I have just come back from the bearing workshop of a city transport authority. They are writing a tender for robot cells that handle overhauled bearing rings. They need a three-jaw pneumatic centric gripper, size 64, that holds a ring of up to 2.5 kg by friction, from outside or from inside. With other depots and catalogue sales, we count on 1,500 a year.

Each jaw moves 6 mm, at 200 mm/s. At 6 bar the three jaws together should close with about 560 N, and open with no less. The supply varies from 2 to 8 bar. Their fingers are up to 64 mm long, and a stuck ring can pull on one jaw with 660 N along the gripper's axis. Expect a million grips a year at 6 bar, with greasing once a year at most. The hall is dry, and IP40 is enough. The cell is fenced, so the grip may go when the air does.

Without fingers, the arm allows 0.5 kg, 50 mm of height, and a 90 mm circle with the jaws open.

These interfaces are fixed:
- The adapter has three M5 threads on a 57 mm circle, reached from the jaw side. Two 4 mm pins stand 56 mm apart, on the diameter square to one screw's radius.
- Air comes through M5 side fittings, or from adapter holes 27.7 mm off the axis, 15° and 14° to either side of that screw.
- Each finger has a 5 mm tongue with a hole for a 4 mm pin, between two M4 screws 13 mm apart.
- Their ejector needs three 7.5 mm bores, 15 mm deep, on a 35.6 mm circle in the front face, midway between the jaws.
- Round 5 mm proximity switches, with leads to the rear, report "open" and "closed".

The tender scores running cost above price, so this is a premium product. Their fitters work with hexagon keys and want seals and screws from any catalogue. We machine from bar. We have no wire-erosion machine, and nitriding goes outside.

**Design reasoning**

**What the ring and the finger ask**

A 2.5 kg ring weighs 24.5 N. On oily steel with a friction of 0.1, the jaws must press with 245 N together. The 560 N asked for leaves room for acceleration and for what long fingers lose in the guides.

The harder case is tilt. At 8 bar, gripping from inside, one jaw carries up to 276 N at the tip of a 64 mm finger. The tip is 72.5 mm above the middle of the jaw's guide, so the couple is 276 × 0.0725 = 20 N m. The guide decides whether this gripper lasts.

**One piston, and the angle of the wedge**

The jaws must close on one centre, so one piston drives all three.

| Drive | At the brief's limits | Verdict |
|---|---|---|
| Wedge at 45° to the axis | 6 mm lift and 0.17 mm for play, 44 mm bore, 45 mm high | chosen |
| Wedge at 30° | lift 6 / tan 30° = 10.4 mm; cylinder and wedge space each grow by 4.4 mm, to 54 mm | too high |
| Wedge at 60° | force falls to 0.58, so the bore must be 57 mm | runs into the M5 screws on their 57 mm circle |
| Three bell cranks | an 8 mm arm swings 22° each way and its tip strays 0.6 mm | needs sliding blocks and three more pivots |

I reckon with 68 per cent efficiency in greased wedge, guides and seals. Closing, the 14 mm stem takes its share of the piston: 0.6 × π/4 × (44² − 14²) = 820 N, and 820 × 0.68 = 558 N at the jaws. Opening uses the full bore: 912 × 0.68 = 620 N.

The bore can't grow much. The switch channels begin 25 mm from the axis, which leaves 3 mm of wall, and 1.65 mm beside the cover's seal, down to 1.2 mm at its lead-in. With a 48 mm bore that seal's groove would break into the channels.

The adapter sets the body's diameter. The M5 holes reach out to 31.15 mm, so a 64 mm body leaves only 0.85 mm outside them.

**Jaws straight on the aluminium**

A steel housing would spare the slots, but its roughly 58 cm³ would weigh 0.45 kg instead of 0.16 kg, and the gripper would pass 0.5 kg. Steel inserts in an aluminium housing are the other way. Between each slot wall and the ejector bore there are only 3.2 mm, so a 3 mm insert leaves nothing to hold it.

So hardened, ground jaws slide directly in hard-anodised 7075. The T-slot is 17 × 9 mm with a 10 mm neck. The jaws have 0.05 mm play before the coat and 0.02 mm after it, and are sorted to their slots. Three details serve the tilt:

- The wedge track takes only the middle 10.4 mm of the foot. The flanks beside it keep their length, and the open jaw bears on the slot's floor from about 10 to 31 mm from the axis.
- The slot's inside corners have R0.8.
- A 0.2 mm relief under the lips, from 29 mm outward, keeps a tilted jaw off their free ends.

The 660 N pull spreads over about 90 mm² of lip, a mean of 7 MPa. With the jaw open it acts 27.8 mm from the axis, near the lips' outer end, so the pressure peaks there.

**The wedge hook**

A three-armed steel head sits on the 14 mm stem. Each arm has a slanted T-shaped rib in a matching slot in its jaw. The rib's face pushes the jaw open, and its back pulls the lips to close it. The hook also keeps the jaws from sliding out.

Without a wire machine, the jaw's slot is milled before hardening and not touched again. The ribs therefore have 0.12 mm play, which takes 0.12 / cos 45° = 0.17 mm of each stroke. With 6 mm of piston travel the jaws would move only 5.8 mm, so the piston travels 6.17 mm. The hook is nitrocarburised outside the shop, which leaves its milled sizes as they are.

The stem runs in the cylinder's roof and in a 20 mm boss that hangs from it, on a land of 3.4 mm below its seal and one of 3.2 to 3.6 mm above. That is short, but a longer boss would cost height. The boss also stops the piston when the jaws are open, and the cover stops it when they are closed.

One M6 screw joins piston and stem. At 8 bar it pulls with 1,093 N, or 54 MPa on 20.1 mm², besides its preload.

**Air and signals**

The side ports lie at heights of 9.5 and 21 mm, so that their 1.8 mm airways open below and above the band in which the piston's seal runs. With the jaws open, the groove of that seal ends 0.13 mm below the upper airway. The piston is 10.83 mm high, so that its top then stands level with the middle of that airway and leaves 1 mm under the roof; at 11 mm it would leave only 0.83 mm. At 200 mm/s the piston sweeps 304 cm³/s, which is 120 m/s in a 2.5 mm² airway. Risers lead to two M4 ports in the base for air from the adapter, and set screws plug these when hoses are used.

The switches sit under jaws 1 and 3, 28 mm from the axis, with their leads in 6 mm channels to the rear. There is no other wiring. A 9 mm cam in jaw 1 leaves its switch in the last 0.4 mm of opening. A 5 mm cam in jaw 3 reaches its switch after 5.4 mm of closing. Its adjuster sets it 1 mm further out than the cam in jaw 1, so it stands 0.6 mm out of the jaw; level with the other, it would report "closed" after 4.4 mm, with many a ring still in the jaws. Jaw 2 has a seat for an optional bracket below it.

**Pieces**

At 1,500 a year everything comes from bar or sheet, without moulds or dies beyond a simple label cutter.

| Piece | Material | Process | What it asks |
|---|---|---|---|
| Housing | aluminium 7075-T6 | turned, milled, hard anodised, bores polished | slots open to the side for the T-cutter |
| Rear cover | aluminium 6061-T6 | turned, drilled, hard anodised | all holes from the mounting face |
| Piston | aluminium 6061-T6 | turned in two chuckings, anodised | round throughout |
| Wedge hook | 42CrMo4, tempered | turned, milled, stem ground, nitrocarburised | undercut behind the stem |
| Base jaw, 3 | 16MnCr5 | milled, case-hardened, guides ground | wheel reliefs at the shoulders |
| Switch cams, 2 | 11SMnPb30 | milled, tapped, blackened | one section, two lengths |
| Centre plate | DC01, 2 mm | laser-cut, countersunk, blackened | flat |
| Label | PET film | die-cut | round ends |

Screws, pins, O-rings and X-rings are bought in catalogue sizes.

**Assembly and service**

1. Fit pins, cams with their adjusters, and lock screws to the jaws. The lock screws get only 0.25 N m, because they spread the dovetail.
2. Fold the stem seal into its groove and slide the greased jaws in from outside. Leave them about 4.3 mm beyond their open place.
3. Lower the hook from the top until its ribs land on the jaws' lips. Pressed home, it draws all three in.
4. Fit the piston with its two seals from the rear, then its screw, the port seals, the cover with its seal and screws, and the port plugs.
5. Fit the centre plate and label, then test leakage, force and centring.

Service reverses this with hexagon keys.

**Against the brief**

| Target | Verdict |
|---|---|
| 560 N closing, no less opening | 558 and 620 N worked out; efficiency to be tested |
| 2.5 kg by friction | at 6 bar to be tested: 245 N needed, about 390 N estimated at the tips of 64 mm fingers; missed at 2 bar, with 390 × 2/6 = 130 N; the full ring needs about 4 bar at rest. At 6 bar, 390 / 245 − 1 = 0.6 g is left for the arm's upward acceleration; what the arm needs is still to be asked of the buyer. A pressure booster ahead of the valve must hold 6 bar when the supply sags; its size has to be worked out, and the air it uses adds to the running cost |
| 6 mm per jaw | met: the piston moves 6.17 mm, and the ribs' play takes 0.17 mm, which leaves 6.17 − 0.17 = 6 mm |
| 200 mm/s; 2 to 8 bar | to be tested, above all at 2 bar |
| 660 N pull on a jaw | to be tested; a mean of 7 MPa on the lips, more at their outer end with the jaw open; a grip from inside loads the same end, so the stress of both together has to be worked out before release |
| 0.5 kg | met, about 0.4 kg estimated |
| 50 mm high, 90 mm circle | met, 45 mm and 77.6 mm; hose fittings stay inside the circle only if they stand at most 13.5 mm off their seats |
| Adapter, air, finger and ejector interfaces | met, if the adapter's pins reach through the 4.4 mm cover into the housing; air from the adapter also needs a seal round each of its holes and two M5 plugs for the side ports, which are not included |
| "Open" and "closed" signals | to be tested with bought switches, which are not included: the "open" one must be a break contact and has only 0.4 mm of travel to change in; "closed" comes after 5.4 mm and has 6 − 5.4 = 0.6 mm, so a ring gripped in that last 0.6 mm can look the same as none, and the fingers must be sized to grip every ring earlier |
| A million grips a year, one greasing | to be tested; I plan on greasing every 1.5 million cycles |
| IP40 | to be tested with the switches fitted; the slots have no wipers |
| Hexagon keys, catalogue seals and screws | met |
| Premium price level, low running cost | not costed; at 6 bar the strokes alone use 17.8 cm³ × 7 = 125 cm³ of free air a cycle, or 125 m³ a year; hoses, booster, grease and seals have to be added |

The weak spot is the housing's lips. With 64 mm fingers gripping from inside at 8 bar, I estimate 120 MPa in their fillets, against about 140 MPa for a million grips. At 6 bar it is about 90 MPa. But a million grips are one year's work: the limit for the whole service life has to be worked out, and if it is too low, the lips must be thicker, for which 5 mm of height are free. The tilted jaw's edges also press on the slot with an estimated 230 MPa at 8 bar, which is high for a slideway and still to be tested. Constant work at 8 bar calls for shorter fingers, which the brief doesn't offer, so a regulator ahead of the valve must cap the air at 6 bar; it isn't in the model yet. Dry running is the other risk, because it would cost about two thirds of the grip and drop a full ring; the greasing interval must be proved before release. As the brief allows, nothing holds the ring when the air fails.

The model that follows has neither the booster nor the regulator. Both stand outside the gripper and don't hold up its release, but the workshop's cells need the regulator from the start, and the booster before they lift full rings on a weak supply.

design.py (build123d, millimetres) builds the pieces and their assembly, and ends with product, the parts list, where each made piece names the folder of its shop programs. Its other words: bodies: what moves as one, the first standing still; joins: how the copies of a body hold; joints: a tree, each at 0 in the pose drawn; stops: copies that meet at the end of a range; loops: pins that close a linkage; order: each copy with the way it comes from, and how far; show: about six seconds of the product at work; stands: false if it is held, hung or bolted down; mounted: what a wall, door or bench holds; along: threaded on before the wire is fixed; part_of: the larger machine; yearly: how many are made in a year; spec: the ratings, loads, sizes and flows of such a product; aside: pushed off its place meanwhile; drives: what moves each axis; tools: tool points with their payload.

FILE: design.py
"""Three-jaw pneumatic centric gripper, size 64: a double-acting piston moves three base jaws through a wedge hook.

Gripper frame: z runs from the mounting face toward the jaws, and jaw 1 points along x. The jaws stand open.
"""
import math

from build123d import *


# Body and motion
BODY_D = 64
HEIGHT = 43
COVER_T = 4.4
STROKE = 6  # of each jaw
WEDGE_ANGLE = 45  # of the tracks to the axis
RIB_PLAY = 0.12  # of the hook's ribs in their tracks
LIFT = STROKE / math.tan(math.radians(WEDGE_ANGLE)) + RIB_PLAY / math.sin(math.radians(WEDGE_ANGLE))  # of the piston, which also crosses that play
JAW_TRAVEL = LIFT * math.tan(math.radians(WEDGE_ANGLE))  # as drawn, with the ribs in the middle of their play; in use the play takes what exceeds the stroke
JAW_COUNT = 3
JAW_ANGLES = tuple(360 // JAW_COUNT * k for k in range(JAW_COUNT))
SECTOR_ANGLES = tuple(a + 180 // JAW_COUNT for a in JAW_ANGLES)
EDGE = 0.3  # chamfer of edges and mouths
JAW_PLAY, STEM_PLAY = 0.05, 0.06  # before the hard anodising takes 0.03 of each; jaws are sorted by size to their slots
ROLL = 13

# ISO metric coarse threads: pitch and tap drill
PITCH = {2.5: 0.45, 3: 0.5, 4: 0.7, 5: 0.8, 6: 1}
TAP_DRILL = {2.5: 2.05, 3: 2.5, 4: 3.3, 5: 4.2, 6: 5}
DRILL_POINT = 140
TAP_MOUTH = 0.2

# Sloped faces between the jaws
SLOPE_TOP = 22  # from the axis to the upper edge
SLOPE_ANGLE = 30
BEVEL = 0.5

# Robot side: three M5 cap screws from above, and two 4 m6 pins
BOLT_R = 28.5
BOLT_HOLE = 5.3
SEAT_Z = 25
SEAT_W, SEAT_BEVEL = 10.5, 0.4
DOWEL_D, DOWEL_DEPTH, DOWEL_R, DOWEL_ANGLES = 4, 6, 28, (90, 270)  # H7
DOWEL_CLEAR = 4.5  # in the cover
REAM_STOCK, REAM_ROOM = 0.2, 1  # a reamed hole is drilled so much smaller and deeper

# T-slots
SLOT_Z = 28
SLOT_W, SLOT_H, SLOT_R = 17, 9, 0.8
SLOT_END = 8  # centre of the round inner end
NECK_W = 10
TROUGH_MOUTH, TROUGH_DEPTH = 11, 0.6  # relief along the floor, at the slot's mouth
TROUGHS = ((TROUGH_MOUTH, 31), (8.5, 17))  # width and inner end: behind the mouth it lies under the dovetail only
FLOOR_Z, POCKET_X = 27.3, 15  # pocket of the wedge hook: floor, and centre of each round end
HUB_D = 14.5  # lets the stem pass
NOTCH_W, NOTCH_OUT, NOTCH_R = 4.5, 1.8, 1.5  # room for the lock screw in the slot's wall
NOTCH_X = 26  # its inner end
EASE, EASE_H, EASE_R = 0.2, 5, 1.1  # two shallow reliefs at the slot's mouth: depth, height and corner
WALL_EASE_X, WALL_EASE_Z = 22, SLOT_Z + 0.1  # in the walls: room for the flanks of the dovetail, which the lock screw spreads
LIP_EASE_X, LIP_EASE_W = 29, SLOT_W - EASE  # under the lips: keeps a tilted jaw off their free ends

STAR_R, STAR_D = 17.8, 7.5
STAR_DEPTH = 15
STAR_LOCK_Z, STAR_LOCK_D, STAR_LOCK_X = 36.7, 6, 18
STAR_LOCK_M = 3
STAR_X, STAR_Y = STAR_R * math.cos(math.radians(SECTOR_ANGLES[0])), STAR_R * math.sin(math.radians(SECTOR_ANGLES[0]))

# Seats of two proximity switches, under jaws 1 and 3
SWITCH_ANGLES = (JAW_ANGLES[0], JAW_ANGLES[2])
SWITCH_X, SWITCH_SLOT_W, SWITCH_SLOT_Z = 28, 6, 14.3
SWITCH_BEVEL_X = 28.2  # apex of the 90 degree bevel on the two edges of the housing's slot
SWITCH_D = 5.1
CLAMP_TURN, CLAMP_SEAT, CLAMP_Z, CLAMP_D = 270, 10.3, 20.2, 6  # counterbore for the screw that clamps each; the angle counts from its jaw
CLAMP_M = 3
CLIP_Y, CLIP_MOUTH = 8.5, 1.7  # countersunk thread beside it

BRACKET_ANGLE = JAW_ANGLES[1]
FLAT_X, FLAT_Z = 30.2, 5.4
BRACKET_Z, BRACKET_M, BRACKET_MOUTH = 9.3, 3, 0.6
BRACKET_THREAD, BRACKET_DRILL = 5, 6.2  # depths
CHANNEL_Z, CHANNEL_W, CHANNEL_FROM, CHANNEL_TO = 19.7, 7, -14.3, 23
CHANNEL_X = 26  # its floor

LABEL_ANGLE, LABEL_Z, LABEL_X = 30, 17.5, 31
LABEL_L, LABEL_W, LABEL_T, LABEL_GAP = 25, 10, 0.25, 0.2

# Cylinder
BORE_D, ROOF_Z, ROOF_FILLET = 44, 22, 0.4
SPIGOT_PLAY, PISTON_PLAY = 0.15, 0.25  # before both sides are anodised; only the piston's seal touches the bore
STEM_BORE = 14
BOSS_D, BOSS_Z, BOSS_FILLET = 20, 17.5, 1  # hangs from the roof: the bearing of the stem, and the stop of the piston
LEAD_R, LEAD_L = 0.45, 0.8  # lead-in for the piston's seal and the cover's
PISTON_SEAL = (39.34, 2.62)  # X-ring: bore and cord
STEM_SEAL = (14, 1.78)  # X-ring
COVER_SEAL = (44.17, 1.78)  # O-ring
COVER_GLAND_D, COVER_GLAND_H = 46.7, 2.3
STEM_GLAND_D, STEM_GLAND_W, STEM_GLAND_Z = 16.9, 2.2, 21.2

# Air: A opens and B closes, each by an M5 port in the side or an M4 port in the base
PORTS = {"A": (165, 9.5), "B": (194, 21)}  # angle and height
PORT_M, PORT_THREAD, PORT_DRILL = 5, 5, 6.5
PORT_SPOT_D, PORT_SPOT_R = 8, 31.5
AIRWAY_D, RISER_R = 1.8, 26.5
BASE_PORT_M, BASE_PORT_R, BASE_PLUG_L = 4, 27.7, 4
PORT_SEAL = (4.5, 1)  # O-ring
PORT_GLAND_D, PORT_GLAND_H = 6.7, 0.75

# Rear cover
SPIGOT_D, SPIGOT_Z = BORE_D - SPIGOT_PLAY, 8.4
DISH_D, DISH_RIM_D, DISH_Z = 36, 41, 4
COVER_SCREW_M, COVER_SCREW_L, COVER_SCREW_R = 3, 10, 27.6
COVER_SCREW_ANGLES = (25, 75, 105, 145, 215, 255, 285, 335)
COVER_SCREW_CLEAR, COVER_THREAD, COVER_DRILL = 3.4, 7, 8.5
ISO10642_HEAD = 2.24  # head over thread diameter
SINK = 0.1  # countersunk heads lie so far under the face

# Piston, from its lower face
PISTON_D, PISTON_HUB_D = BORE_D - PISTON_PLAY, 20
PISTON_H = PORTS["B"][1] - DISH_Z - LIFT  # with the jaws open, its top is level with the middle of the upper airway
RIM_FROM = 5.4
RECESS_D, RECESS_Z = BOSS_D + 2, BOSS_Z - DISH_Z - LIFT  # takes the boss
PISTON_GLAND_D, PISTON_GLAND_W, PISTON_GLAND_Z = 39.5, 3, 6.8
STEM_SEAT_Z = 5
CENTRE_M, CENTRE_L, CENTRE_CLEAR = 6, 16, 6.4
SCREW_SEAL = (7, 1)  # O-ring
SCREW_GLAND_D, SCREW_GLAND_H = 9.2, 0.75
PISTON_Z = DISH_Z + LIFT

# Base jaw, from the lower edge of its outer end
# It is blackened after grinding
JAW_END, JAW_Z = 37.8, SLOT_Z + JAW_PLAY / 2  # where that edge lies
FOOT_W, FOOT_H, FOOT_CHAMFER = SLOT_W - JAW_PLAY, SLOT_H - JAW_PLAY, 0.7
FOOT_L, FOOT_LEAD = 21.7, 0.4  # to the centre of its round end, and the chamfer round that end
JAW_L = FOOT_L + FOOT_W / 2
JAW_W, JAW_H, JAW_CORNER = NECK_W - 0.2, 13, 0.7
RELIEF_D, RELIEF_Y, RELIEF_Z = 1, JAW_W / 2 - 0.1, FOOT_H + 0.3  # room for the grinding wheel at each shoulder
APRON_X, APRON_H = -20.3, 14.7  # the raised inner end, which keeps the wedge covered
APRON_END = -26.8
FINGER_X, FINGER_PITCH, FINGER_M = -10, 13, 4
FINGER_THREAD, FINGER_DRILL = 6, 7.3  # depths of the inner thread
KEY_W, KEY_DEPTH = 5, 3  # cross groove that keys the finger
PIN_D, PIN_L, PIN_DOME = 4, 6, 0.5  # DIN 6325: it locates the finger sideways
PIN_OVER, PIN_UNDER, PIN_LEAD = 0.01, 0.01, 0.6  # the pin is m6, and its hole is ground to N6
PIN_Z = JAW_H - 0.2 - PIN_L
DOVETAIL_W, DOVETAIL_H, DOVETAIL_ANGLE, DOVETAIL_R = 14, 4.5, 60, 0.5
DOVETAIL_X = -8.3  # centre of its round end
DOVETAIL_MOUTH = DOVETAIL_W - 2 * DOVETAIL_H / math.tan(math.radians(DOVETAIL_ANGLE))
LOCK_X, LOCK_Z, LOCK_M, LOCK_L = -2.3, 2.5, 3, 4

# Wedge track: a slanted T-slot in the jaw, a slanted T on the hook
TRACK_X = -13.8  # where its back meets the underside of the jaw
TRACK_W, TRACK_H, TRACK_R = 10.4, 2.8, 0.5  # its round corners lie beside the ribs
THROAT_W, LIP_T = 4.6, 2.6
WEB_PLAY, LIP_PLAY = 0.2, 0.4
LIP_R, LIP_TOP = FOOT_W / 2 - FOOT_LEAD - 0.1, 11  # the lips stand out beyond the apron, so that a hook that comes straight down lands on them
LIP_FOOT_X, LIP_FOOT_Z = -16, 0.6  # their lower ends are blunted
MOUTH_AT, MOUTH_L, MOUTH_FLARE = 17, 1.5, 0.5  # lead-in of the throat, along the track
DIMPLE_R, DIMPLE_DEPTH, DIMPLES_AT = 2, 0.5, (10, 13, 16)  # grease pockets in its back

# Wedge hook, from the end of its stem
# It is finished in tempered steel, and then nitrocarburised (600 HV) and oxidised black, which leaves its sizes as they are
HOOK_Z = PISTON_Z + STEM_SEAT_Z
HOOK_H, HEAD_Z, HEAD_D = 27.5, 18.6, 29
STEM_D = STEM_BORE - STEM_PLAY
STEM_LEAD_R, STEM_LEAD_L = 0.6, 1.2  # lead-in for its seal
UNDERCUT_D, UNDERCUT_W = 13.2, 1
ARM_W, WEB_W, ARM_FILLET, ARM_STEP = 9.4, THROAT_W - WEB_PLAY, 3.5, 0.3
GROOVE_W, GROOVE_R = LIP_T + LIP_PLAY, 0.3
STEM_THREAD, STEM_DRILL = 12.8, 14.8

# Switch cams, in the frame of the jaw: an adjuster sets how deep each goes in, and the lock screw wedges it there
# The long one, in jaw 1, leaves its switch (a break contact) only in the last 0.4 of the opening stroke: "open".
# The short one, in jaw 3, is set 1 further out and reaches its switch (a make contact) after 5.4 of the closing stroke: "closed"
CAM_X, SHORT_CAM_X, CAM_RIGHT = -0.4, 0.6, 5.6
CAM_L, SHORT_CAM_L, CAM_PLAY = 9, 5, 0.05
CAM_NOSE = 6  # width of the inner end, which fits the round end of the dovetail
CAM_LEFT = (DOVETAIL_MOUTH - CAM_PLAY) / 2  # the flat on which the lock screw bears
ADJUSTER_M, ADJUSTER_Z = 2.5, 2.3
ADJUSTER_L = 12

# Centre plate
PLATE_D, PLATE_FLAT, PLATE_T, PLATE_CORNER = 26, 11.2, 2, 3
PLATE_SCREW_M, PLATE_SCREW_R, PLATE_SCREW_HEAD = 2.5, 9.8, 5
PLATE_SCREW_L, PLATE_SCREW_CLEAR, PLATE_THREAD, PLATE_DRILL = 6, 2.7, 4.8, 5.5

HEX_KEY = {"set": {2.5: 1.3, 3: 1.5, 4: 2}, "countersunk": {2.5: 1.5, 3: 2, 6: 4}}
DOWN = (Align.CENTER, Align.CENTER, Align.MAX)
UP = (Align.CENTER, Align.CENTER, Align.MIN)


def polar(r, angle):
    return r * math.cos(math.radians(angle)), r * math.sin(math.radians(angle))


def side(angle, r):
    """The plane that faces outward at this angle, r from the axis: x runs anticlockwise, y is the height."""
    return Plane(origin=(*polar(r, angle), 0), x_dir=(*polar(1, angle + 90), 0), z_dir=(*polar(1, angle), 0))


def track_plane(x, z, angle=0):
    """The cross-section of a wedge track: its origin lies on the track's back, and y points toward the hook."""
    out, up = polar(1, 90 + WEDGE_ANGLE)
    return Plane(origin=(*polar(x, angle), z), x_dir=(*polar(1, angle + 90), 0), z_dir=(*polar(out, angle), up))


def point_length(d):
    return d / 2 / math.tan(math.radians(DRILL_POINT / 2))


def countersink(d):
    """A 90 degree cone, d across at the current locations."""
    Cone(0, d / 2, d / 2, align=DOWN, mode=Mode.SUBTRACT)


def drilled(d, depth, mouth=0.0):
    """A hole with the drill's point, at the current locations."""
    Cylinder(d / 2, depth, align=DOWN, mode=Mode.SUBTRACT)
    with Locations((0, 0, -depth)):
        Cone(0, d / 2, point_length(d), align=DOWN, mode=Mode.SUBTRACT)
    if mouth:
        countersink(d + 2 * mouth)


def tapped(m, thread, depth, mouth=TAP_MOUTH):
    drilled(TAP_DRILL[m], depth)
    Cylinder(m / 2, thread, align=DOWN, mode=Mode.SUBTRACT)
    countersink(m + 2 * mouth)


def reamed(d, depth, under=0.0):
    drilled(d - REAM_STOCK, depth + REAM_ROOM)
    Cylinder((d - under) / 2, depth, align=DOWN, mode=Mode.SUBTRACT)
    countersink(d + 2 * EDGE)


def switch_slots():
    """The lengthwise slots for the switches and their leads, through cover and housing."""
    with BuildSketch() as sketch:
        with Locations(*[Rot(0, 0, a) * Pos(SWITCH_X + SWITCH_SLOT_W, 0) for a in SWITCH_ANGLES]):
            SlotCenterToCenter(2 * SWITCH_SLOT_W, SWITCH_SLOT_W)
    return sketch.sketch


def make_housing():
    r = BODY_D / 2
    with BuildPart() as t_slot:
        with BuildSketch(Plane.XY.offset(SLOT_Z)):
            with Locations((SLOT_END + r / 2, 0)):
                SlotCenterToCenter(r, SLOT_W)
        extrude(amount=SLOT_H)
        fillet(t_slot.edges().filter_by(Plane.XY), SLOT_R)

    with BuildPart() as housing:
        with Locations((0, 0, COVER_T)):
            Cylinder(r, HEIGHT - COVER_T, align=UP)
        chamfer(housing.edges().sort_by(Axis.Z)[0], EDGE)

        # Sloped faces, bevelled all round
        for angle in SECTOR_ANGLES:
            with Locations(Rot(0, 0, angle) * Pos(SLOPE_TOP, 0, HEIGHT) * Rot(0, 90 - SLOPE_ANGLE, 0)):
                Box(BODY_D, BODY_D, r, align=UP, mode=Mode.SUBTRACT)
        chamfer([e for e in housing.edges() if e.center().Z > SEAT_Z], BEVEL)

        # Bolt seats, bevelled where they meet the slopes
        with BuildSketch(Plane.XY.offset(SEAT_Z)):
            with PolarLocations(BOLT_R + SEAT_W / 2, JAW_COUNT, SECTOR_ANGLES[0]):
                SlotCenterToCenter(SEAT_W, SEAT_W)
        extrude(amount=HEIGHT, mode=Mode.SUBTRACT)
        chamfer([e for e in housing.edges(Select.LAST).filter_by(GeomType.ELLIPSE) if math.hypot(e.center().X, e.center().Y) < BOLT_R], SEAT_BEVEL)

        # Cylinder, boss, stem bore and their glands
        bore, boss, stem, gland = BORE_D / 2, BOSS_D / 2, STEM_BORE / 2, COVER_GLAND_D / 2
        step = COVER_T + COVER_GLAND_H
        with BuildSketch(Plane.XZ) as room:
            Polygon((0, COVER_T), (gland + LEAD_R, COVER_T), (gland, COVER_T + LEAD_L), (gland, step), (bore + LEAD_R, step),
                    (bore, step + LEAD_L), (bore, ROOF_Z), (boss, ROOF_Z), (boss, BOSS_Z), (stem + EDGE, BOSS_Z), (stem, BOSS_Z + EDGE),
                    (stem, FLOOR_Z - HUB_D / 2 + stem), (HUB_D / 2, FLOOR_Z), (HUB_D / 2, HEIGHT - EDGE), (HUB_D / 2 + EDGE, HEIGHT), (0, HEIGHT), align=None)
            fillet(room.vertices().sort_by_distance((bore, ROOF_Z, 0))[0], ROOF_FILLET)
            fillet(room.vertices().sort_by_distance((boss, ROOF_Z, 0))[0], BOSS_FILLET)
            with Locations((0, STEM_GLAND_Z)):
                Rectangle(STEM_GLAND_D / 2, STEM_GLAND_W, align=Align.MIN)
        revolve(axis=Axis.Z, mode=Mode.SUBTRACT)

        for angle in JAW_ANGLES:
            # T-slot
            with BuildSketch(side(angle, 0)):
                with BuildLine():
                    Polyline((0, SLOT_Z), (NECK_W / 2, SLOT_Z), (NECK_W / 2, HEIGHT - EDGE), (NECK_W / 2 + EDGE, HEIGHT), (0, HEIGHT))
                    mirror(about=Plane.YZ)
                make_face()
            extrude(amount=r, mode=Mode.SUBTRACT)
            add(t_slot.part, rotation=(0, 0, angle), mode=Mode.SUBTRACT)
            with BuildSketch(Plane.XY.offset(FLOOR_Z)):
                with Locations(Rot(0, 0, angle) * Pos(POCKET_X / 2, 0)):
                    SlotCenterToCenter(POCKET_X, NECK_W)
            extrude(amount=SLOT_Z - FLOOR_Z, mode=Mode.SUBTRACT)
            for width, end in TROUGHS:
                with BuildSketch(side(angle, end)):
                    with BuildLine():
                        ThreePointArc((-width / 2, SLOT_Z), (0, SLOT_Z - TROUGH_DEPTH), (width / 2, SLOT_Z))
                        Line((width / 2, SLOT_Z), (-width / 2, SLOT_Z))
                    make_face()
                extrude(amount=r, mode=Mode.SUBTRACT)
            with BuildSketch(side(angle, NOTCH_X)):
                with Locations((SLOT_W / 2 + NOTCH_OUT - NOTCH_W / 2, JAW_Z + LOCK_Z)):
                    RectangleRounded(NOTCH_W, NOTCH_W, NOTCH_R)
            extrude(amount=r, mode=Mode.SUBTRACT)

            # Reliefs in its walls and under its lips
            with BuildSketch(side(angle, WALL_EASE_X)), Locations((0, WALL_EASE_Z)):
                RectangleRounded(SLOT_W + 2 * EASE, EASE_H, EASE_R, align=(Align.CENTER, Align.MIN))
            extrude(amount=r, mode=Mode.SUBTRACT)
            with BuildSketch(side(angle, LIP_EASE_X)), Locations((0, SLOT_Z + SLOT_H + EASE)):
                RectangleRounded(LIP_EASE_W, EASE_H, EASE_R, align=(Align.CENTER, Align.MAX))
            extrude(amount=r, mode=Mode.SUBTRACT)

            # Lock screw of the ejector star
            with Locations(side(angle, STAR_LOCK_X)), Locations((STAR_Y, STAR_LOCK_Z)):
                Cylinder(STAR_LOCK_D / 2, r, align=UP, mode=Mode.SUBTRACT)
                Cylinder(STAR_LOCK_M / 2, STAR_LOCK_X - STAR_X, align=DOWN, mode=Mode.SUBTRACT)

        # Bolt holes, star bores and plate threads
        with Locations((0, 0, SEAT_Z)), PolarLocations(BOLT_R, JAW_COUNT, SECTOR_ANGLES[0]):
            drilled(BOLT_HOLE, SEAT_Z, TAP_MOUTH)
        with Locations((0, 0, HEIGHT)):
            with PolarLocations(STAR_R, JAW_COUNT, SECTOR_ANGLES[0]):
                drilled(STAR_D, STAR_DEPTH, TAP_MOUTH)
            with PolarLocations(PLATE_SCREW_R, JAW_COUNT, SECTOR_ANGLES[0]):
                tapped(PLATE_SCREW_M, PLATE_THREAD, PLATE_DRILL)

        # Switch seats under jaws 1 and 3
        extrude(switch_slots(), amount=SWITCH_SLOT_Z, mode=Mode.SUBTRACT)
        for angle in SWITCH_ANGLES:
            with BuildSketch(Plane.XY.rotated((0, 0, angle))):
                with Locations((SWITCH_BEVEL_X + r / 2, 0)):
                    RegularPolygon(r / 2, 4)
            extrude(amount=SWITCH_SLOT_Z, mode=Mode.SUBTRACT)
            with Locations((*polar(SWITCH_X, angle), SLOT_Z)):
                Cylinder(SWITCH_D / 2, SLOT_Z, align=DOWN, mode=Mode.SUBTRACT)
            with Locations(side(angle + CLAMP_TURN, CLAMP_SEAT)), Locations((SWITCH_X, CLAMP_Z)):
                Cylinder(CLAMP_D / 2, r, align=UP, mode=Mode.SUBTRACT)
                Cylinder(CLAMP_M / 2, CLAMP_SEAT, align=DOWN, mode=Mode.SUBTRACT)
            with Locations(side(angle, r)), Locations((CLIP_Y, CLAMP_Z)):
                tapped(BRACKET_M, r - FLAT_X + BRACKET_THREAD, r - FLAT_X + BRACKET_DRILL, CLIP_MOUTH)

        # Bracket seat under jaw 2
        with BuildSketch(side(BRACKET_ANGLE, FLAT_X)):
            with Locations((0, FLAT_Z)):
                Rectangle(r, CHANNEL_Z - CHANNEL_W / 2 - FLAT_Z, align=(Align.CENTER, Align.MIN))
        extrude(amount=r, mode=Mode.SUBTRACT)
        with BuildSketch(side(BRACKET_ANGLE, CHANNEL_X)):
            with Locations(((CHANNEL_FROM + CHANNEL_TO) / 2, CHANNEL_Z)):
                SlotOverall(CHANNEL_TO - CHANNEL_FROM, CHANNEL_W)
        extrude(amount=r, mode=Mode.SUBTRACT)
        with Locations(side(BRACKET_ANGLE, FLAT_X)), Locations((0, BRACKET_Z)):
            tapped(BRACKET_M, BRACKET_THREAD, BRACKET_DRILL, BRACKET_MOUTH)

        # Pocket of the label
        with BuildSketch(side(LABEL_ANGLE, LABEL_X)):
            with Locations((0, LABEL_Z)):
                SlotOverall(LABEL_L + 2 * LABEL_GAP, LABEL_W + 2 * LABEL_GAP, rotation=90)
        extrude(amount=r, mode=Mode.SUBTRACT)

        # Side ports, each with an airway into the cylinder and a riser from the base
        rear = Plane.XY.offset(COVER_T).location * Rot(180, 0, 0)
        for angle, z in PORTS.values():
            with Locations(side(angle, PORT_SPOT_R)), Locations((0, z)):
                Cylinder(PORT_SPOT_D / 2, r, align=UP, mode=Mode.SUBTRACT)
                tapped(PORT_M, PORT_THREAD, PORT_DRILL)
                Cylinder(AIRWAY_D / 2, PORT_SPOT_R - bore + 1, align=DOWN, mode=Mode.SUBTRACT)
            with Locations(Pos(*polar(BASE_PORT_R, angle)) * rear):
                Cylinder(PORT_GLAND_D / 2, PORT_GLAND_H, align=DOWN, mode=Mode.SUBTRACT)
            with Locations(Pos(*polar(RISER_R, angle)) * rear):
                drilled(AIRWAY_D, z - COVER_T)

        # Cover threads and pin holes
        with Locations(*[Pos(*polar(COVER_SCREW_R, a)) * rear for a in COVER_SCREW_ANGLES]):
            tapped(COVER_SCREW_M, COVER_THREAD, COVER_DRILL)
        with Locations(*[Pos(*polar(DOWEL_R, a)) * rear for a in DOWEL_ANGLES]):
            reamed(DOWEL_D, DOWEL_DEPTH)
    return housing.part


def make_rear_cover():
    r, spigot = BODY_D / 2, SPIGOT_D / 2
    with BuildPart() as cover:
        with BuildSketch(Plane.XZ):
            Polygon((0, 0), (r - EDGE, 0), (r, EDGE), (r, COVER_T - EDGE),
                    (r - EDGE, COVER_T), (spigot, COVER_T), (spigot, SPIGOT_Z - EDGE), (spigot - EDGE, SPIGOT_Z),
                    (DISH_RIM_D / 2, SPIGOT_Z), (DISH_D / 2, DISH_Z), (0, DISH_Z), align=None)
        revolve(axis=Axis.Z)
        extrude(switch_slots(), amount=COVER_T, mode=Mode.SUBTRACT)

        base = Rot(180, 0, 0)
        with Locations(*[Pos(*polar(BOLT_R, a)) * base for a in SECTOR_ANGLES]):
            drilled(BOLT_HOLE, COVER_T, TAP_MOUTH)
        with Locations(*[Pos(*polar(DOWEL_R, a)) * base for a in DOWEL_ANGLES]):
            drilled(DOWEL_CLEAR, COVER_T, EDGE)
        with Locations(*[Pos(*polar(COVER_SCREW_R, a)) * base for a in COVER_SCREW_ANGLES]):
            drilled(COVER_SCREW_CLEAR, COVER_T)
            countersink(ISO10642_HEAD * COVER_SCREW_M + 2 * SINK)
        with Locations(*[Pos(*polar(BASE_PORT_R, a)) * base for a, _ in PORTS.values()]):
            tapped(BASE_PORT_M, COVER_T, COVER_T)
    return cover.part


def make_piston():
    r, hub, recess, seat = PISTON_D / 2, PISTON_HUB_D / 2, RECESS_D / 2, STEM_BORE / 2
    head = ISO10642_HEAD * CENTRE_M / 2 + SINK
    with BuildPart() as piston:
        with BuildSketch(Plane.XZ):
            Polygon((head, 0), (hub, 0), (hub + RIM_FROM, RIM_FROM), (r - EDGE, RIM_FROM), (r, RIM_FROM + EDGE), (r, PISTON_H - EDGE), (r - EDGE, PISTON_H),
                    (recess + EDGE, PISTON_H), (recess, PISTON_H - EDGE), (recess, RECESS_Z), (seat + EDGE, RECESS_Z), (seat, RECESS_Z - EDGE), (seat, STEM_SEAT_Z),
                    (SCREW_GLAND_D / 2, STEM_SEAT_Z), (SCREW_GLAND_D / 2, STEM_SEAT_Z - SCREW_GLAND_H), (CENTRE_CLEAR / 2, STEM_SEAT_Z - SCREW_GLAND_H),
                    (CENTRE_CLEAR / 2, head - CENTRE_CLEAR / 2), align=None)
            with Locations((PISTON_GLAND_D / 2, PISTON_GLAND_Z)):
                Rectangle(r, PISTON_GLAND_W, align=Align.MIN, mode=Mode.SUBTRACT)
        revolve(axis=Axis.Z)
    return piston.part


def make_wedge_hook():
    stem, head = STEM_D / 2, HEAD_D / 2
    with BuildPart() as hook:
        with BuildSketch(Plane.XZ):
            Polygon((0, 0), (stem - STEM_LEAD_R, 0), (stem, STEM_LEAD_L), (stem, HEAD_Z - UNDERCUT_W), (UNDERCUT_D / 2, HEAD_Z - UNDERCUT_W),
                    (UNDERCUT_D / 2, HEAD_Z), (head - BEVEL, HEAD_Z), (head, HEAD_Z + BEVEL), (head, HOOK_H), (0, HOOK_H), align=None)
        revolve(axis=Axis.Z)
        with Locations(Rot(180, 0, 0)):
            tapped(CENTRE_M, STEM_THREAD, STEM_DRILL, EDGE)

        # Three arms
        with BuildSketch(Plane.XY.offset(HEAD_Z - ARM_STEP)) as gaps:
            Circle(HEAD_D)
            with PolarLocations(0, JAW_COUNT):
                Rectangle(2 * HEAD_D, ARM_W, align=(Align.MIN, Align.CENTER), mode=Mode.SUBTRACT)
            fillet(gaps.vertices().sort_by_distance((0, 0, 0))[:JAW_COUNT], ARM_FILLET)
        extrude(amount=HOOK_H, mode=Mode.SUBTRACT)

        # On each arm a slanted face that opens the jaw, and two grooves, which leave the ribs that close it
        for angle in JAW_ANGLES:
            with BuildSketch(track_plane(JAW_END + TRACK_X, JAW_Z - HOOK_Z, angle)):
                with Locations((0, RIB_PLAY / 2)):
                    Rectangle(HEAD_D, HEAD_D, align=(Align.CENTER, Align.MAX))
                with Locations((0, TRACK_H - RIB_PLAY / 2 + GROOVE_W / 2)), GridLocations(WEB_W + head, 0, 2, 1):
                    RectangleRounded(head, GROOVE_W, GROOVE_R)
            extrude(amount=HEAD_D, mode=Mode.SUBTRACT)
    return hook.part


def make_base_jaw():
    foot, neck, throat = FOOT_W / 2, JAW_W / 2, THROAT_W / 2
    track = track_plane(TRACK_X, 0)
    back = Plane(track.origin, x_dir=track.z_dir, z_dir=track.y_dir)
    with BuildPart() as jaw:
        # Neck with the finger face, the cross groove, the apron and the stock of the lips
        with BuildSketch(Plane.XZ) as outline:
            Polygon((0, FOOT_H / 2), (0, JAW_H), (APRON_X, JAW_H), (APRON_X, APRON_H), (APRON_END, APRON_H), (APRON_END, LIP_TOP),
                    (-JAW_L, LIP_TOP), (-JAW_L, FOOT_H / 2), align=None)
            with Locations((FINGER_X, JAW_H)):
                Rectangle(KEY_W, 2 * KEY_DEPTH, mode=Mode.SUBTRACT)
            chamfer([v for v in outline.vertices() if v.Y > JAW_H - EDGE and (v.Y > JAW_H + EDGE or v.X > APRON_X + EDGE)], EDGE)
        extrude(amount=neck, both=True)
        with BuildSketch():
            SlotCenterToCenter(2 * FOOT_L, 2 * LIP_R)
            with GridLocations(0, JAW_W, 1, 2):
                RegularPolygon(JAW_CORNER, 4, mode=Mode.SUBTRACT)
        extrude(amount=APRON_H, mode=Mode.INTERSECT)

        # Foot, with a round inner end that leads into the slot
        with BuildPart() as end:
            with Locations((-FOOT_L, 0)):
                Cylinder(foot, FOOT_H, align=UP)
            chamfer(end.edges().filter_by(GeomType.CIRCLE), FOOT_LEAD)
        Box(FOOT_L, FOOT_W, FOOT_H, align=(Align.MAX, Align.CENTER, Align.MIN))

        # Chamfers along the foot, and reliefs at the shoulders
        with BuildSketch(Plane.YZ):
            with Locations((0, FOOT_H / 2)), GridLocations(FOOT_W, FOOT_H, 2, 2):
                RegularPolygon(FOOT_CHAMFER, 4)
            with Locations((-RELIEF_Y, RELIEF_Z), (RELIEF_Y, RELIEF_Z)):
                Circle(RELIEF_D / 2)
        extrude(amount=-JAW_L, mode=Mode.SUBTRACT)

        # Wedge track between the two flanks of the foot, which keep their full length
        with BuildSketch(track):
            RectangleRounded(TRACK_W, TRACK_H, TRACK_R, align=(Align.CENTER, Align.MIN))
            with Locations((0, TRACK_H)):
                Rectangle(THROAT_W, LIP_T, align=(Align.CENTER, Align.MIN))
                Trapezoid(THROAT_W + 2 * EDGE, EDGE, 45, align=(Align.CENTER, Align.MIN))
            with Locations((0, TRACK_H + LIP_T)):
                RectangleRounded(TRACK_W, JAW_L, TRACK_R, align=(Align.CENTER, Align.MIN))
        extrude(amount=JAW_L, both=True, mode=Mode.SUBTRACT)

        # Lead-in of the throat, lower ends of the lips, and grease pockets
        with BuildSketch(back.offset(TRACK_H / 2)), Locations((MOUTH_AT, 0)):
            Polygon((0, -throat), (2 * MOUTH_L, -throat - 2 * MOUTH_FLARE), (2 * MOUTH_L, throat + 2 * MOUTH_FLARE), (0, throat), align=None)
        extrude(amount=TRACK_H + LIP_T, mode=Mode.SUBTRACT)
        with Locations((LIP_FOOT_X, 0)):
            Box(JAW_L, TRACK_W, LIP_FOOT_Z, align=(Align.MAX, Align.CENTER, Align.MIN), mode=Mode.SUBTRACT)
        with Locations(back), Locations(*[(along, 0, DIMPLE_R - DIMPLE_DEPTH) for along in DIMPLES_AT]):
            Sphere(DIMPLE_R, rotation=(0, 0, 90), mode=Mode.SUBTRACT)

        # Dovetail for the switch cam, and its lock screw
        with BuildPart(mode=Mode.SUBTRACT) as dovetail:
            with BuildSketch(Plane.YZ):
                Polygon((-DOVETAIL_MOUTH / 2, 0), (DOVETAIL_MOUTH / 2, 0), (DOVETAIL_W / 2, DOVETAIL_H), (-DOVETAIL_W / 2, DOVETAIL_H), align=None)
            extrude(amount=DOVETAIL_X)
            with Locations((DOVETAIL_X, 0)):
                Cone(DOVETAIL_MOUTH / 2, DOVETAIL_W / 2, DOVETAIL_H, align=UP)
            fillet([e for e in dovetail.edges().group_by(Axis.Z)[-1] if e.center().X < -EDGE], DOVETAIL_R)
        with Locations(Pos(LOCK_X, FOOT_W / 2, LOCK_Z) * Rot(-90, 0, 0)):
            tapped(LOCK_M, FOOT_W / 2, FOOT_W / 2, EDGE)

        # Finger threads and pin hole
        with Locations((FINGER_X + FINGER_PITCH / 2, 0, JAW_H)):
            tapped(FINGER_M, JAW_H - DOVETAIL_H, JAW_H - DOVETAIL_H)
        with Locations((FINGER_X - FINGER_PITCH / 2, 0, JAW_H)):
            tapped(FINGER_M, FINGER_THREAD, FINGER_DRILL)
        with Locations((FINGER_X, 0, JAW_H - KEY_DEPTH)):
            reamed(PIN_D, JAW_H - KEY_DEPTH - PIN_Z, PIN_UNDER)
    return jaw.part


def cam_outline():
    """Corners of the cam's section: half a dovetail with its tip cut off, and a flat for the lock screw."""
    rise = math.tan(math.radians(DOVETAIL_ANGLE))
    low, high = CAM_PLAY, DOVETAIL_H - CAM_PLAY
    return [(-CAM_LEFT, low), (CAM_LEFT, low), (CAM_LEFT, high), (-CAM_RIGHT, high), (-CAM_RIGHT, low + (CAM_RIGHT - CAM_LEFT) * rise)]


def make_switch_cam(length=CAM_L):
    with BuildPart() as cam:
        with BuildSketch(Plane.YZ):
            Polygon(*cam_outline(), align=None)
        extrude(amount=-length)

        # Nose, which leads into the dovetail
        with BuildSketch():
            Polygon((-length, CAM_NOSE / 2), (-length, -CAM_NOSE / 2), (0, -CAM_NOSE / 2 - length), (0, CAM_NOSE / 2 + length), align=None)
        extrude(amount=DOVETAIL_H, mode=Mode.INTERSECT)
        chamfer(cam.faces().sort_by(Axis.X)[0].edges().filter_by(Axis.Y), EDGE)
        with Locations(Pos(0, 0, ADJUSTER_Z) * Rot(0, 90, 0)):
            Hole(ADJUSTER_M / 2)
    return cam.part


def make_short_switch_cam():
    return make_switch_cam(SHORT_CAM_L)


def make_centre_plate():
    with BuildPart() as plate:
        with BuildSketch() as outline:
            Circle(PLATE_D / 2)
            with PolarLocations(PLATE_FLAT, JAW_COUNT):
                Rectangle(PLATE_D, PLATE_D, align=(Align.MIN, Align.CENTER), mode=Mode.SUBTRACT)
            fillet(outline.vertices(), PLATE_CORNER)
        extrude(amount=PLATE_T)
        with Locations((0, 0, PLATE_T)), PolarLocations(PLATE_SCREW_R, JAW_COUNT, SECTOR_ANGLES[0]):
            CounterSinkHole(PLATE_SCREW_CLEAR / 2, PLATE_SCREW_HEAD / 2 + SINK, counter_sink_angle=90)
    return plate.part


def make_label():
    with BuildPart() as label:
        with BuildSketch():
            SlotOverall(LABEL_L, LABEL_W)
        extrude(amount=LABEL_T)
    return label.part


def make_countersunk_screw(m, length, head):
    with BuildPart() as screw:
        with BuildSketch(Plane.XZ):
            Polygon((0, 0), (0, -length), (0.4 * m, -length), (m / 2, 0.1 * m - length), (m / 2, (m - head) / 2), (head / 2, 0), align=None)
        revolve(axis=Axis.Z)
        with BuildSketch():
            RegularPolygon(HEX_KEY["countersunk"][m] / 2, 6, major_radius=False)
        extrude(amount=-0.44 * m, mode=Mode.SUBTRACT)
    return screw.part


def make_set_screw(m, length):
    with BuildPart() as screw:
        Cylinder(m / 2, length, align=DOWN)
        chamfer(screw.edges().sort_by(Axis.Z)[0], 0.12 * m)
        with BuildSketch():
            RegularPolygon(HEX_KEY["set"][m] / 2, 6, major_radius=False)
        extrude(amount=-1.5, mode=Mode.SUBTRACT)
    return screw.part


def make_finger_pin():
    r = (PIN_D + PIN_OVER) / 2
    with BuildPart() as pin:
        with BuildSketch(Plane.XZ):
            with BuildLine():
                Polyline((0, PIN_L), (0, 0), (r - 0.05, 0), (r, PIN_LEAD), (r, PIN_L - PIN_DOME))
                TangentArc((0, PIN_L), (r, PIN_L - PIN_DOME), tangent=(1, 0))
            make_face()
        revolve(axis=Axis.Z)
    return pin.part


def make_o_ring(bore, cord):
    with BuildPart() as ring:
        Torus((bore + cord) / 2, cord / 2)
    return ring.part


def make_x_ring(bore, cord):
    with BuildPart() as ring:
        with BuildSketch(Plane.XZ):
            with Locations(((bore + cord) / 2, 0)):
                RectangleRounded(cord, cord, 0.2 * cord)
                with PolarLocations(0.68 * cord, 4):
                    Circle(0.3 * cord, mode=Mode.SUBTRACT)
        revolve(axis=Axis.Z)
    return ring.part

LYING = Plane(origin=(0, HEIGHT / 2, BODY_D / 2), x_dir=(polar(1, ROLL)[1], 0, polar(1, ROLL)[0]), z_dir=(0, -1, 0))
GRIPPER = LYING.location
JAWS = {a: GRIPPER * Rot(0, 0, a) * Pos(JAW_END, 0, JAW_Z) for a in JAW_ANGLES}
FROM_BASE = Rot(180, 0, 0)

# The adjuster's point bears with its lower edge on the round end of the dovetail.
ADJUSTER_TIP = DOVETAIL_X - DOVETAIL_MOUTH / 2 - (ADJUSTER_Z - 0.38 * ADJUSTER_M) / math.tan(math.radians(DOVETAIL_ANGLE))

if __name__ == "__main__":
    jaw, pin = make_base_jaw(), make_finger_pin()
    lock_screw, adjuster = make_set_screw(LOCK_M, LOCK_L), make_set_screw(ADJUSTER_M, ADJUSTER_L)
    plug, port_seal = make_set_screw(BASE_PORT_M, BASE_PLUG_L), make_o_ring(*PORT_SEAL)
    cover_screw = make_countersunk_screw(COVER_SCREW_M, COVER_SCREW_L, ISO10642_HEAD * COVER_SCREW_M)
    centre_screw = make_countersunk_screw(CENTRE_M, CENTRE_L, ISO10642_HEAD * CENTRE_M)
    plate_screw = make_countersunk_screw(PLATE_SCREW_M, PLATE_SCREW_L, PLATE_SCREW_HEAD)
    assembly = Compound(children=[
        GRIPPER * make_housing(),  # Housing-1
        GRIPPER * make_rear_cover(),  # Rear cover-1
        GRIPPER * Pos(0, 0, HEIGHT) * make_centre_plate(),  # Centre plate-1
        GRIPPER * side(LABEL_ANGLE, LABEL_X).location * Pos(0, LABEL_Z) * Rot(0, 0, 90) * make_label(),  # Label-1
        GRIPPER * Pos(0, 0, PISTON_Z) * make_piston(),  # Piston-1
        GRIPPER * Pos(0, 0, HOOK_Z) * make_wedge_hook(),  # Wedge hook-1
        GRIPPER * Pos(0, 0, PISTON_Z + SINK) * FROM_BASE * centre_screw,  # Centre screw-1
        *[place * jaw for place in JAWS.values()],  # Base jaw
        *[place * Pos(FINGER_X, 0, PIN_Z) * pin for place in JAWS.values()],  # Finger pin
        JAWS[SWITCH_ANGLES[0]] * Pos(CAM_X, 0, 0) * make_switch_cam(),  # Switch cam-1
        JAWS[SWITCH_ANGLES[1]] * Pos(SHORT_CAM_X, 0, 0) * make_short_switch_cam(),  # Short switch cam-1
        *[JAWS[a] * Pos(ADJUSTER_TIP + ADJUSTER_L, 0, ADJUSTER_Z) * Rot(0, 90, 0) * adjuster for a in SWITCH_ANGLES],  # Cam adjuster
        *[place * Pos(LOCK_X, CAM_LEFT + LOCK_L, LOCK_Z) * Rot(-90, 0, 0) * lock_screw for place in JAWS.values()],  # Lock screw
        *[GRIPPER * Pos(*polar(PLATE_SCREW_R, a), HEIGHT + PLATE_T - SINK) * plate_screw for a in SECTOR_ANGLES],  # Plate screw
        *[GRIPPER * Pos(*polar(COVER_SCREW_R, a), SINK) * FROM_BASE * cover_screw for a in COVER_SCREW_ANGLES],  # Cover screw
        *[GRIPPER * Pos(*polar(BASE_PORT_R, a), 2 * SINK) * FROM_BASE * plug for a, _ in PORTS.values()],  # Port plug
        *[GRIPPER * Pos(*polar(BASE_PORT_R, a), COVER_T + PORT_GLAND_H / 2) * port_seal for a, _ in PORTS.values()],  # Port seal
        GRIPPER * Pos(0, 0, COVER_T + COVER_GLAND_H / 2) * make_o_ring(*COVER_SEAL),  # Cover seal-1
        GRIPPER * Pos(0, 0, STEM_GLAND_Z + STEM_GLAND_W / 2) * make_x_ring(*STEM_SEAL),  # Stem seal-1
        GRIPPER * Pos(0, 0, PISTON_Z + PISTON_GLAND_Z + PISTON_GLAND_W / 2) * make_x_ring(*PISTON_SEAL),  # Piston seal-1
        GRIPPER * Pos(0, 0, HOOK_Z - SCREW_GLAND_H / 2) * make_o_ring(*SCREW_SEAL),  # Screw seal-1
    ])


def at(r, angle, z):
    return list(LYING.from_local_coords((*polar(r, angle), z)))


def way(r, angle, z):
    return list((LYING.from_local_coords((*polar(r, angle), z)) - LYING.origin).normalized())


def copies(name, count):
    return [f"{name}-{k + 1}" for k in range(count)]


def waiting(angle=0, out=0):
    """The offset of a piece, seen from the hook, at the moment when the ribs land on the lips."""
    return [out * u + PICK_UP * v for u, v in zip(way(1, angle, 0), REAR)]


def jaw_copies(k):
    cam = {1: ["Switch cam-1", "Cam adjuster-1"], 3: ["Short switch cam-1", "Cam adjuster-2"]}.get(k, [])
    return [f"Base jaw-{k}", f"Finger pin-{k}", *cam, f"Lock screw-{k}"]


def jaw_steps(k, angle):
    base, pin, *cam, lock = jaw_copies(k)
    return [{"put": [base]}, {"put": [pin], "from": FRONT, "travel": 10},
            *[{"put": [copy], "from": way(1, angle, 0), "travel": 15} for copy in cam],
            {"put": [lock], "from": way(1, angle + 90, 0), "travel": 8}]


def flow(port, z, piston, bore):
    """Air from a side port to a point of the cylinder at height z, with the piston at this place."""
    angle, height = PORTS[port]
    return {"of": "air", "bar": BAR, "bore": bore, "in": at(PORT_SPOT_R - 1, angle, height), "out": at(DISH_D / 2 - 2, angle, z), "open": {"piston": piston}}


FRONT, REAR = way(0, 0, 1), way(0, 0, -1)
NUMBERED = list(enumerate(JAW_ANGLES, 1))

# Grease for assembly and for each service, after 1.5 million cycles; the forces hold for greased faces.
SLIDE_GREASE = "molybdenum disulphide grease, NLGI 2"  # T-slots, jaws, tracks and ribs; the troughs, reliefs and pockets store it
SEAL_GREASE = "lithium soap grease for pneumatics, NLGI 2, safe for NBR"  # cylinder, stem and all seals
BAR, MOST_BAR, WEDGE_EFFICIENCY = 6, 8, 0.68  # with a friction of 0.1 or less in wedge and guides, and the drag of the seals
CLOSING_N = BAR / 10 * math.pi / 4 * (BORE_D ** 2 - STEM_BORE ** 2)  # 820 N on the piston
OPENING_N = BAR / 10 * math.pi / 4 * BORE_D ** 2  # 910 N
GRIP_N = CLOSING_N * WEDGE_EFFICIENCY * LIFT / JAW_TRAVEL  # 560 N of the three jaws together, at their finger faces
SPREAD_N = OPENING_N * WEDGE_EFFICIENCY * LIFT / JAW_TRAVEL  # 620 N when they grip from inside
FINGER_L, JAW_AXIAL_N = 64, 660
RIB = track_plane(JAW_END + TRACK_X, JAW_Z).from_local_coords((0, TRACK_H / 2, JAW_H))  # a point in the middle of the rib of jaw 1
JAW_OUT = 4.3  # so far beyond their stroke, give or take 0.7, the jaws wait for the hook
PICK_UP = JAW_OUT * LIFT / JAW_TRAVEL  # so far above its place, the hook then lands on their lips
NBR = {"material": "rubber NBR", "finish": "black rubber"}

product = {
    "name": "Three-jaw pneumatic centric gripper, size 64",
    "yearly": 1500,
    "pieces": {
        "Housing": {"folder": "housing", "material": "aluminium 7075-T6", "finish": "#b4b08a anodised aluminium"},
        "Rear cover": {"folder": "rear_cover", "material": "aluminium 6061-T6", "finish": "#97948a anodised aluminium"},
        "Piston": {"folder": "piston", "material": "aluminium 6061-T6", "finish": "anodised aluminium"},
        "Wedge hook": {"folder": "wedge_hook", "material": "alloy steel 42CrMo4", "finish": "blackened steel"},
        "Base jaw": {"folder": "base_jaw", "material": "case-hardening steel 16MnCr5", "finish": "#504e59 blackened steel"},
        "Switch cam": {"folder": "switch_cam", "material": "free-cutting steel 11SMnPb30", "finish": "#504e59 blackened steel"},
        "Short switch cam": {"folder": "short_switch_cam", "material": "free-cutting steel 11SMnPb30", "finish": "#504e59 blackened steel"},
        "Centre plate": {"folder": "centre_plate", "material": "steel DC01", "finish": "blackened steel"},
        "Label": {"folder": "label", "material": "PET", "finish": "#3a7fe0 plastic"},
        "Finger pin": {"bought": f"DIN 6325 hardened dowel pin {PIN_D} m6 x {PIN_L}", "material": "bearing steel 100Cr6", "finish": "steel"},
        "Centre screw": {"bought": f"ISO10642 M{CENTRE_M}x{CENTRE_L}", "finish": "blackened steel"},
        "Cover screw": {"bought": f"ISO10642 M{COVER_SCREW_M}x{COVER_SCREW_L}", "finish": "stainless steel"},
        "Plate screw": {"bought": f"DIN 7991 countersunk socket screw M{PLATE_SCREW_M}x{PLATE_SCREW_L} A2", "material": "stainless steel 304", "finish": "stainless steel",
                        "threads": [{"male": True, "d": PLATE_SCREW_M, "pitch": PITCH[PLATE_SCREW_M],
                                     "from": [0, 0, (PLATE_SCREW_M - PLATE_SCREW_HEAD) / 2], "to": [0, 0, -PLATE_SCREW_L]}]},
        "Lock screw": {"bought": f"ISO4026 M{LOCK_M}x{LOCK_L}", "finish": "stainless steel"},
        "Cam adjuster": {"bought": f"ISO4026 M{ADJUSTER_M}x{ADJUSTER_L}", "finish": "blackened steel"},
        "Port plug": {"bought": f"ISO4026 M{BASE_PORT_M}x{BASE_PLUG_L}", "finish": "stainless steel"},
        "Piston seal": {"bought": "X-ring {} x {} NBR 70".format(*PISTON_SEAL), **NBR},
        "Stem seal": {"bought": "X-ring {} x {} NBR 70".format(*STEM_SEAL), **NBR},
        "Cover seal": {"bought": "ORING {}x{}".format(*COVER_SEAL), **NBR},
        "Port seal": {"bought": "ORING {}x{}".format(*PORT_SEAL), **NBR},
        "Screw seal": {"bought": "ORING {}x{}".format(*SCREW_SEAL), **NBR},
    },
    "bodies": {
        "housing": ["Housing-1"],
        "piston": ["Piston-1", "Wedge hook-1", "Centre screw-1", "Piston seal-1", "Screw seal-1"],
        **{f"jaw {k}": jaw_copies(k) for k, _ in NUMBERED},
    },
    # Centre, cover and plate screws have medium threadlocker, and the set screws a locking coat, which seals the port plugs; only their threads are listed
    "joins": [["Label-1", "Housing-1", "glue"], *[[f"Finger pin-{k}", f"Base jaw-{k}", "press"] for k, _ in NUMBERED]],
    "joints": [
        {"name": "piston", "type": "slide", "on": "housing", "moves": "piston", "at": at(0, 0, ROOF_Z), "axis": FRONT, "range": [-LIFT, 0]},
        *[{"name": f"jaw {k}", "type": "slide", "on": "housing", "moves": f"jaw {k}", "at": at(JAW_END - FOOT_L / 2, a, SLOT_Z + SLOT_H / 2),
           "axis": way(1, a, 0), "range": [-JAW_TRAVEL, 0]} for k, a in NUMBERED],
    ],
    "loops": [{"between": [f"jaw {k}", "piston"], "type": "slot", "at": at(RIB.X, a, RIB.Z), "axis": way(1, a + 90, 0), "along": way(-JAW_TRAVEL, a, LIFT)} for k, a in NUMBERED],
    "stops": [{"joint": "piston", "at": 0, "between": ["Piston-1", "Housing-1"]}, {"joint": "piston", "at": -LIFT, "between": ["Piston-1", "Rear cover-1"]}],
    # Supply: filtered air at 2 to 8 bar from an outside 5/2 valve, to ports A and B. The gripper has no electric parts.
    "drives": [{"joint": "piston", "by": ["Housing-1", "Piston-1"], "rated": round(CLOSING_N), "peak": round(CLOSING_N * MOST_BAR / BAR), "speed": 200}],
    "tools": [{"on": "Base jaw-1", "at": at(0, 0, HEIGHT + 20), "payload_kg": 2.5}],
    "order": [
        {"put": ["Housing-1"]},
        {"put": ["Stem seal-1"], "from": REAR, "travel": 25, "grease": SEAL_GREASE},
        *[step for k, a in NUMBERED for step in ({"group": f"jaw {k}", "steps": jaw_steps(k, a)}, {"put": [f"@jaw {k}"], "from": way(1, a, 0), "travel": 25, "grease": SLIDE_GREASE})],
        # The jaws are left standing out. The hook comes straight down, centred by its stem, until its ribs land on the lips;
        # pressed home from there, it draws the three jaws in along their tracks.
        {"put": ["Wedge hook-1"], "from": FRONT, "travel": 30, "grease": f"ribs: {SLIDE_GREASE}; stem: {SEAL_GREASE}",
         "aside": {"Housing-1": waiting(), "Stem seal-1": waiting(), **{copy: waiting(a, JAW_OUT) for k, a in NUMBERED for copy in jaw_copies(k)}}},
        {"group": "piston", "steps": [{"put": ["Piston-1"]}, {"put": ["Piston seal-1"], "from": FRONT, "travel": 8}, {"put": ["Screw seal-1"], "from": FRONT, "travel": 8}]},
        {"put": ["@piston"], "from": REAR, "travel": 22, "grease": SEAL_GREASE},
        {"put": ["Centre screw-1"], "from": REAR, "travel": 28},
        {"put": copies("Port seal", len(PORTS)), "from": REAR, "travel": 6, "grease": SEAL_GREASE},
        {"group": "cover", "steps": [{"put": ["Rear cover-1"]}, {"put": ["Cover seal-1"], "from": FRONT, "travel": 8}]},
        {"put": ["@cover"], "from": REAR, "travel": 8, "grease": SEAL_GREASE},
        {"put": copies("Cover screw", len(COVER_SCREW_ANGLES)), "from": REAR, "travel": 12},
        {"put": copies("Port plug", len(PORTS)), "from": REAR, "travel": 6},
        {"put": ["Centre plate-1"], "from": FRONT, "travel": 5},
        {"put": copies("Plate screw", JAW_COUNT), "from": FRONT, "travel": 8},
        {"put": ["Label-1"], "from": way(1, LABEL_ANGLE, 0), "travel": 5},
    ],
    "show": [{"move": {"piston": -LIFT}, "seconds": 1.2}, {"move": {"piston": 0}, "seconds": 1.2},
             {"move": {"piston": -LIFT}, "seconds": 0.6}, {"move": {"piston": 0}, "seconds": 0.6},
             {"move": {"piston": -LIFT}, "seconds": 1.2}, {"move": {"piston": 0}, "seconds": 1.2}],
    "stands": False,
    "mounted": ["Housing-1", "Rear cover-1"],
    "part_of": "robot arm",
    "spec": {
        "grams": 400,  # an estimate for this size, without fingers
        # One piston drives all three jaws; each is listed with a third of its force
        "work": [{"drive": "piston", "by": "fluid", "out": f"jaw {k}", "travel": STROKE, "newtons": round(GRIP_N / JAW_COUNT), "rated": round(CLOSING_N / JAW_COUNT)} for k, _ in NUMBERED],
        "loads": [{"in": "Housing-1", "bar": MOST_BAR},
                  *[{"on": f"Base jaw-{k}", "newtons": round(force / JAW_COUNT * MOST_BAR / BAR), "way": way(out, a, 0), "at": at(JAW_END + FINGER_X, a, JAW_Z + JAW_H + FINGER_L)}
                    for force, out in ((GRIP_N, 1), (SPREAD_N, -1)) for k, a in NUMBERED],
                  *[{"on": f"Base jaw-{k}", "newtons": JAW_AXIAL_N, "way": FRONT, "at": at(JAW_END + FINGER_X, a, JAW_Z + JAW_H)} for k, a in NUMBERED]],
        "mates": [["Housing-1", f"PCD {2 * BOLT_R:g}"], ["Housing-1", f"M{PORT_M}"], ["Base jaw-1", f"M{FINGER_M}"]],
        # Each port reaches its side of the piston at the end of its stroke, and, through the gap at the piston's rim, at its start.
        "flows": [flow("A", PORTS["A"][1], 0, AIRWAY_D), flow("A", DISH_Z + RIM_FROM / 2, -LIFT, AIRWAY_D / 2),
                  flow("B", PORTS["B"][1], -LIFT, AIRWAY_D), flow("B", (PISTON_Z + PISTON_H + ROOF_Z) / 2, 0, AIRWAY_D / 2)],
    },
}
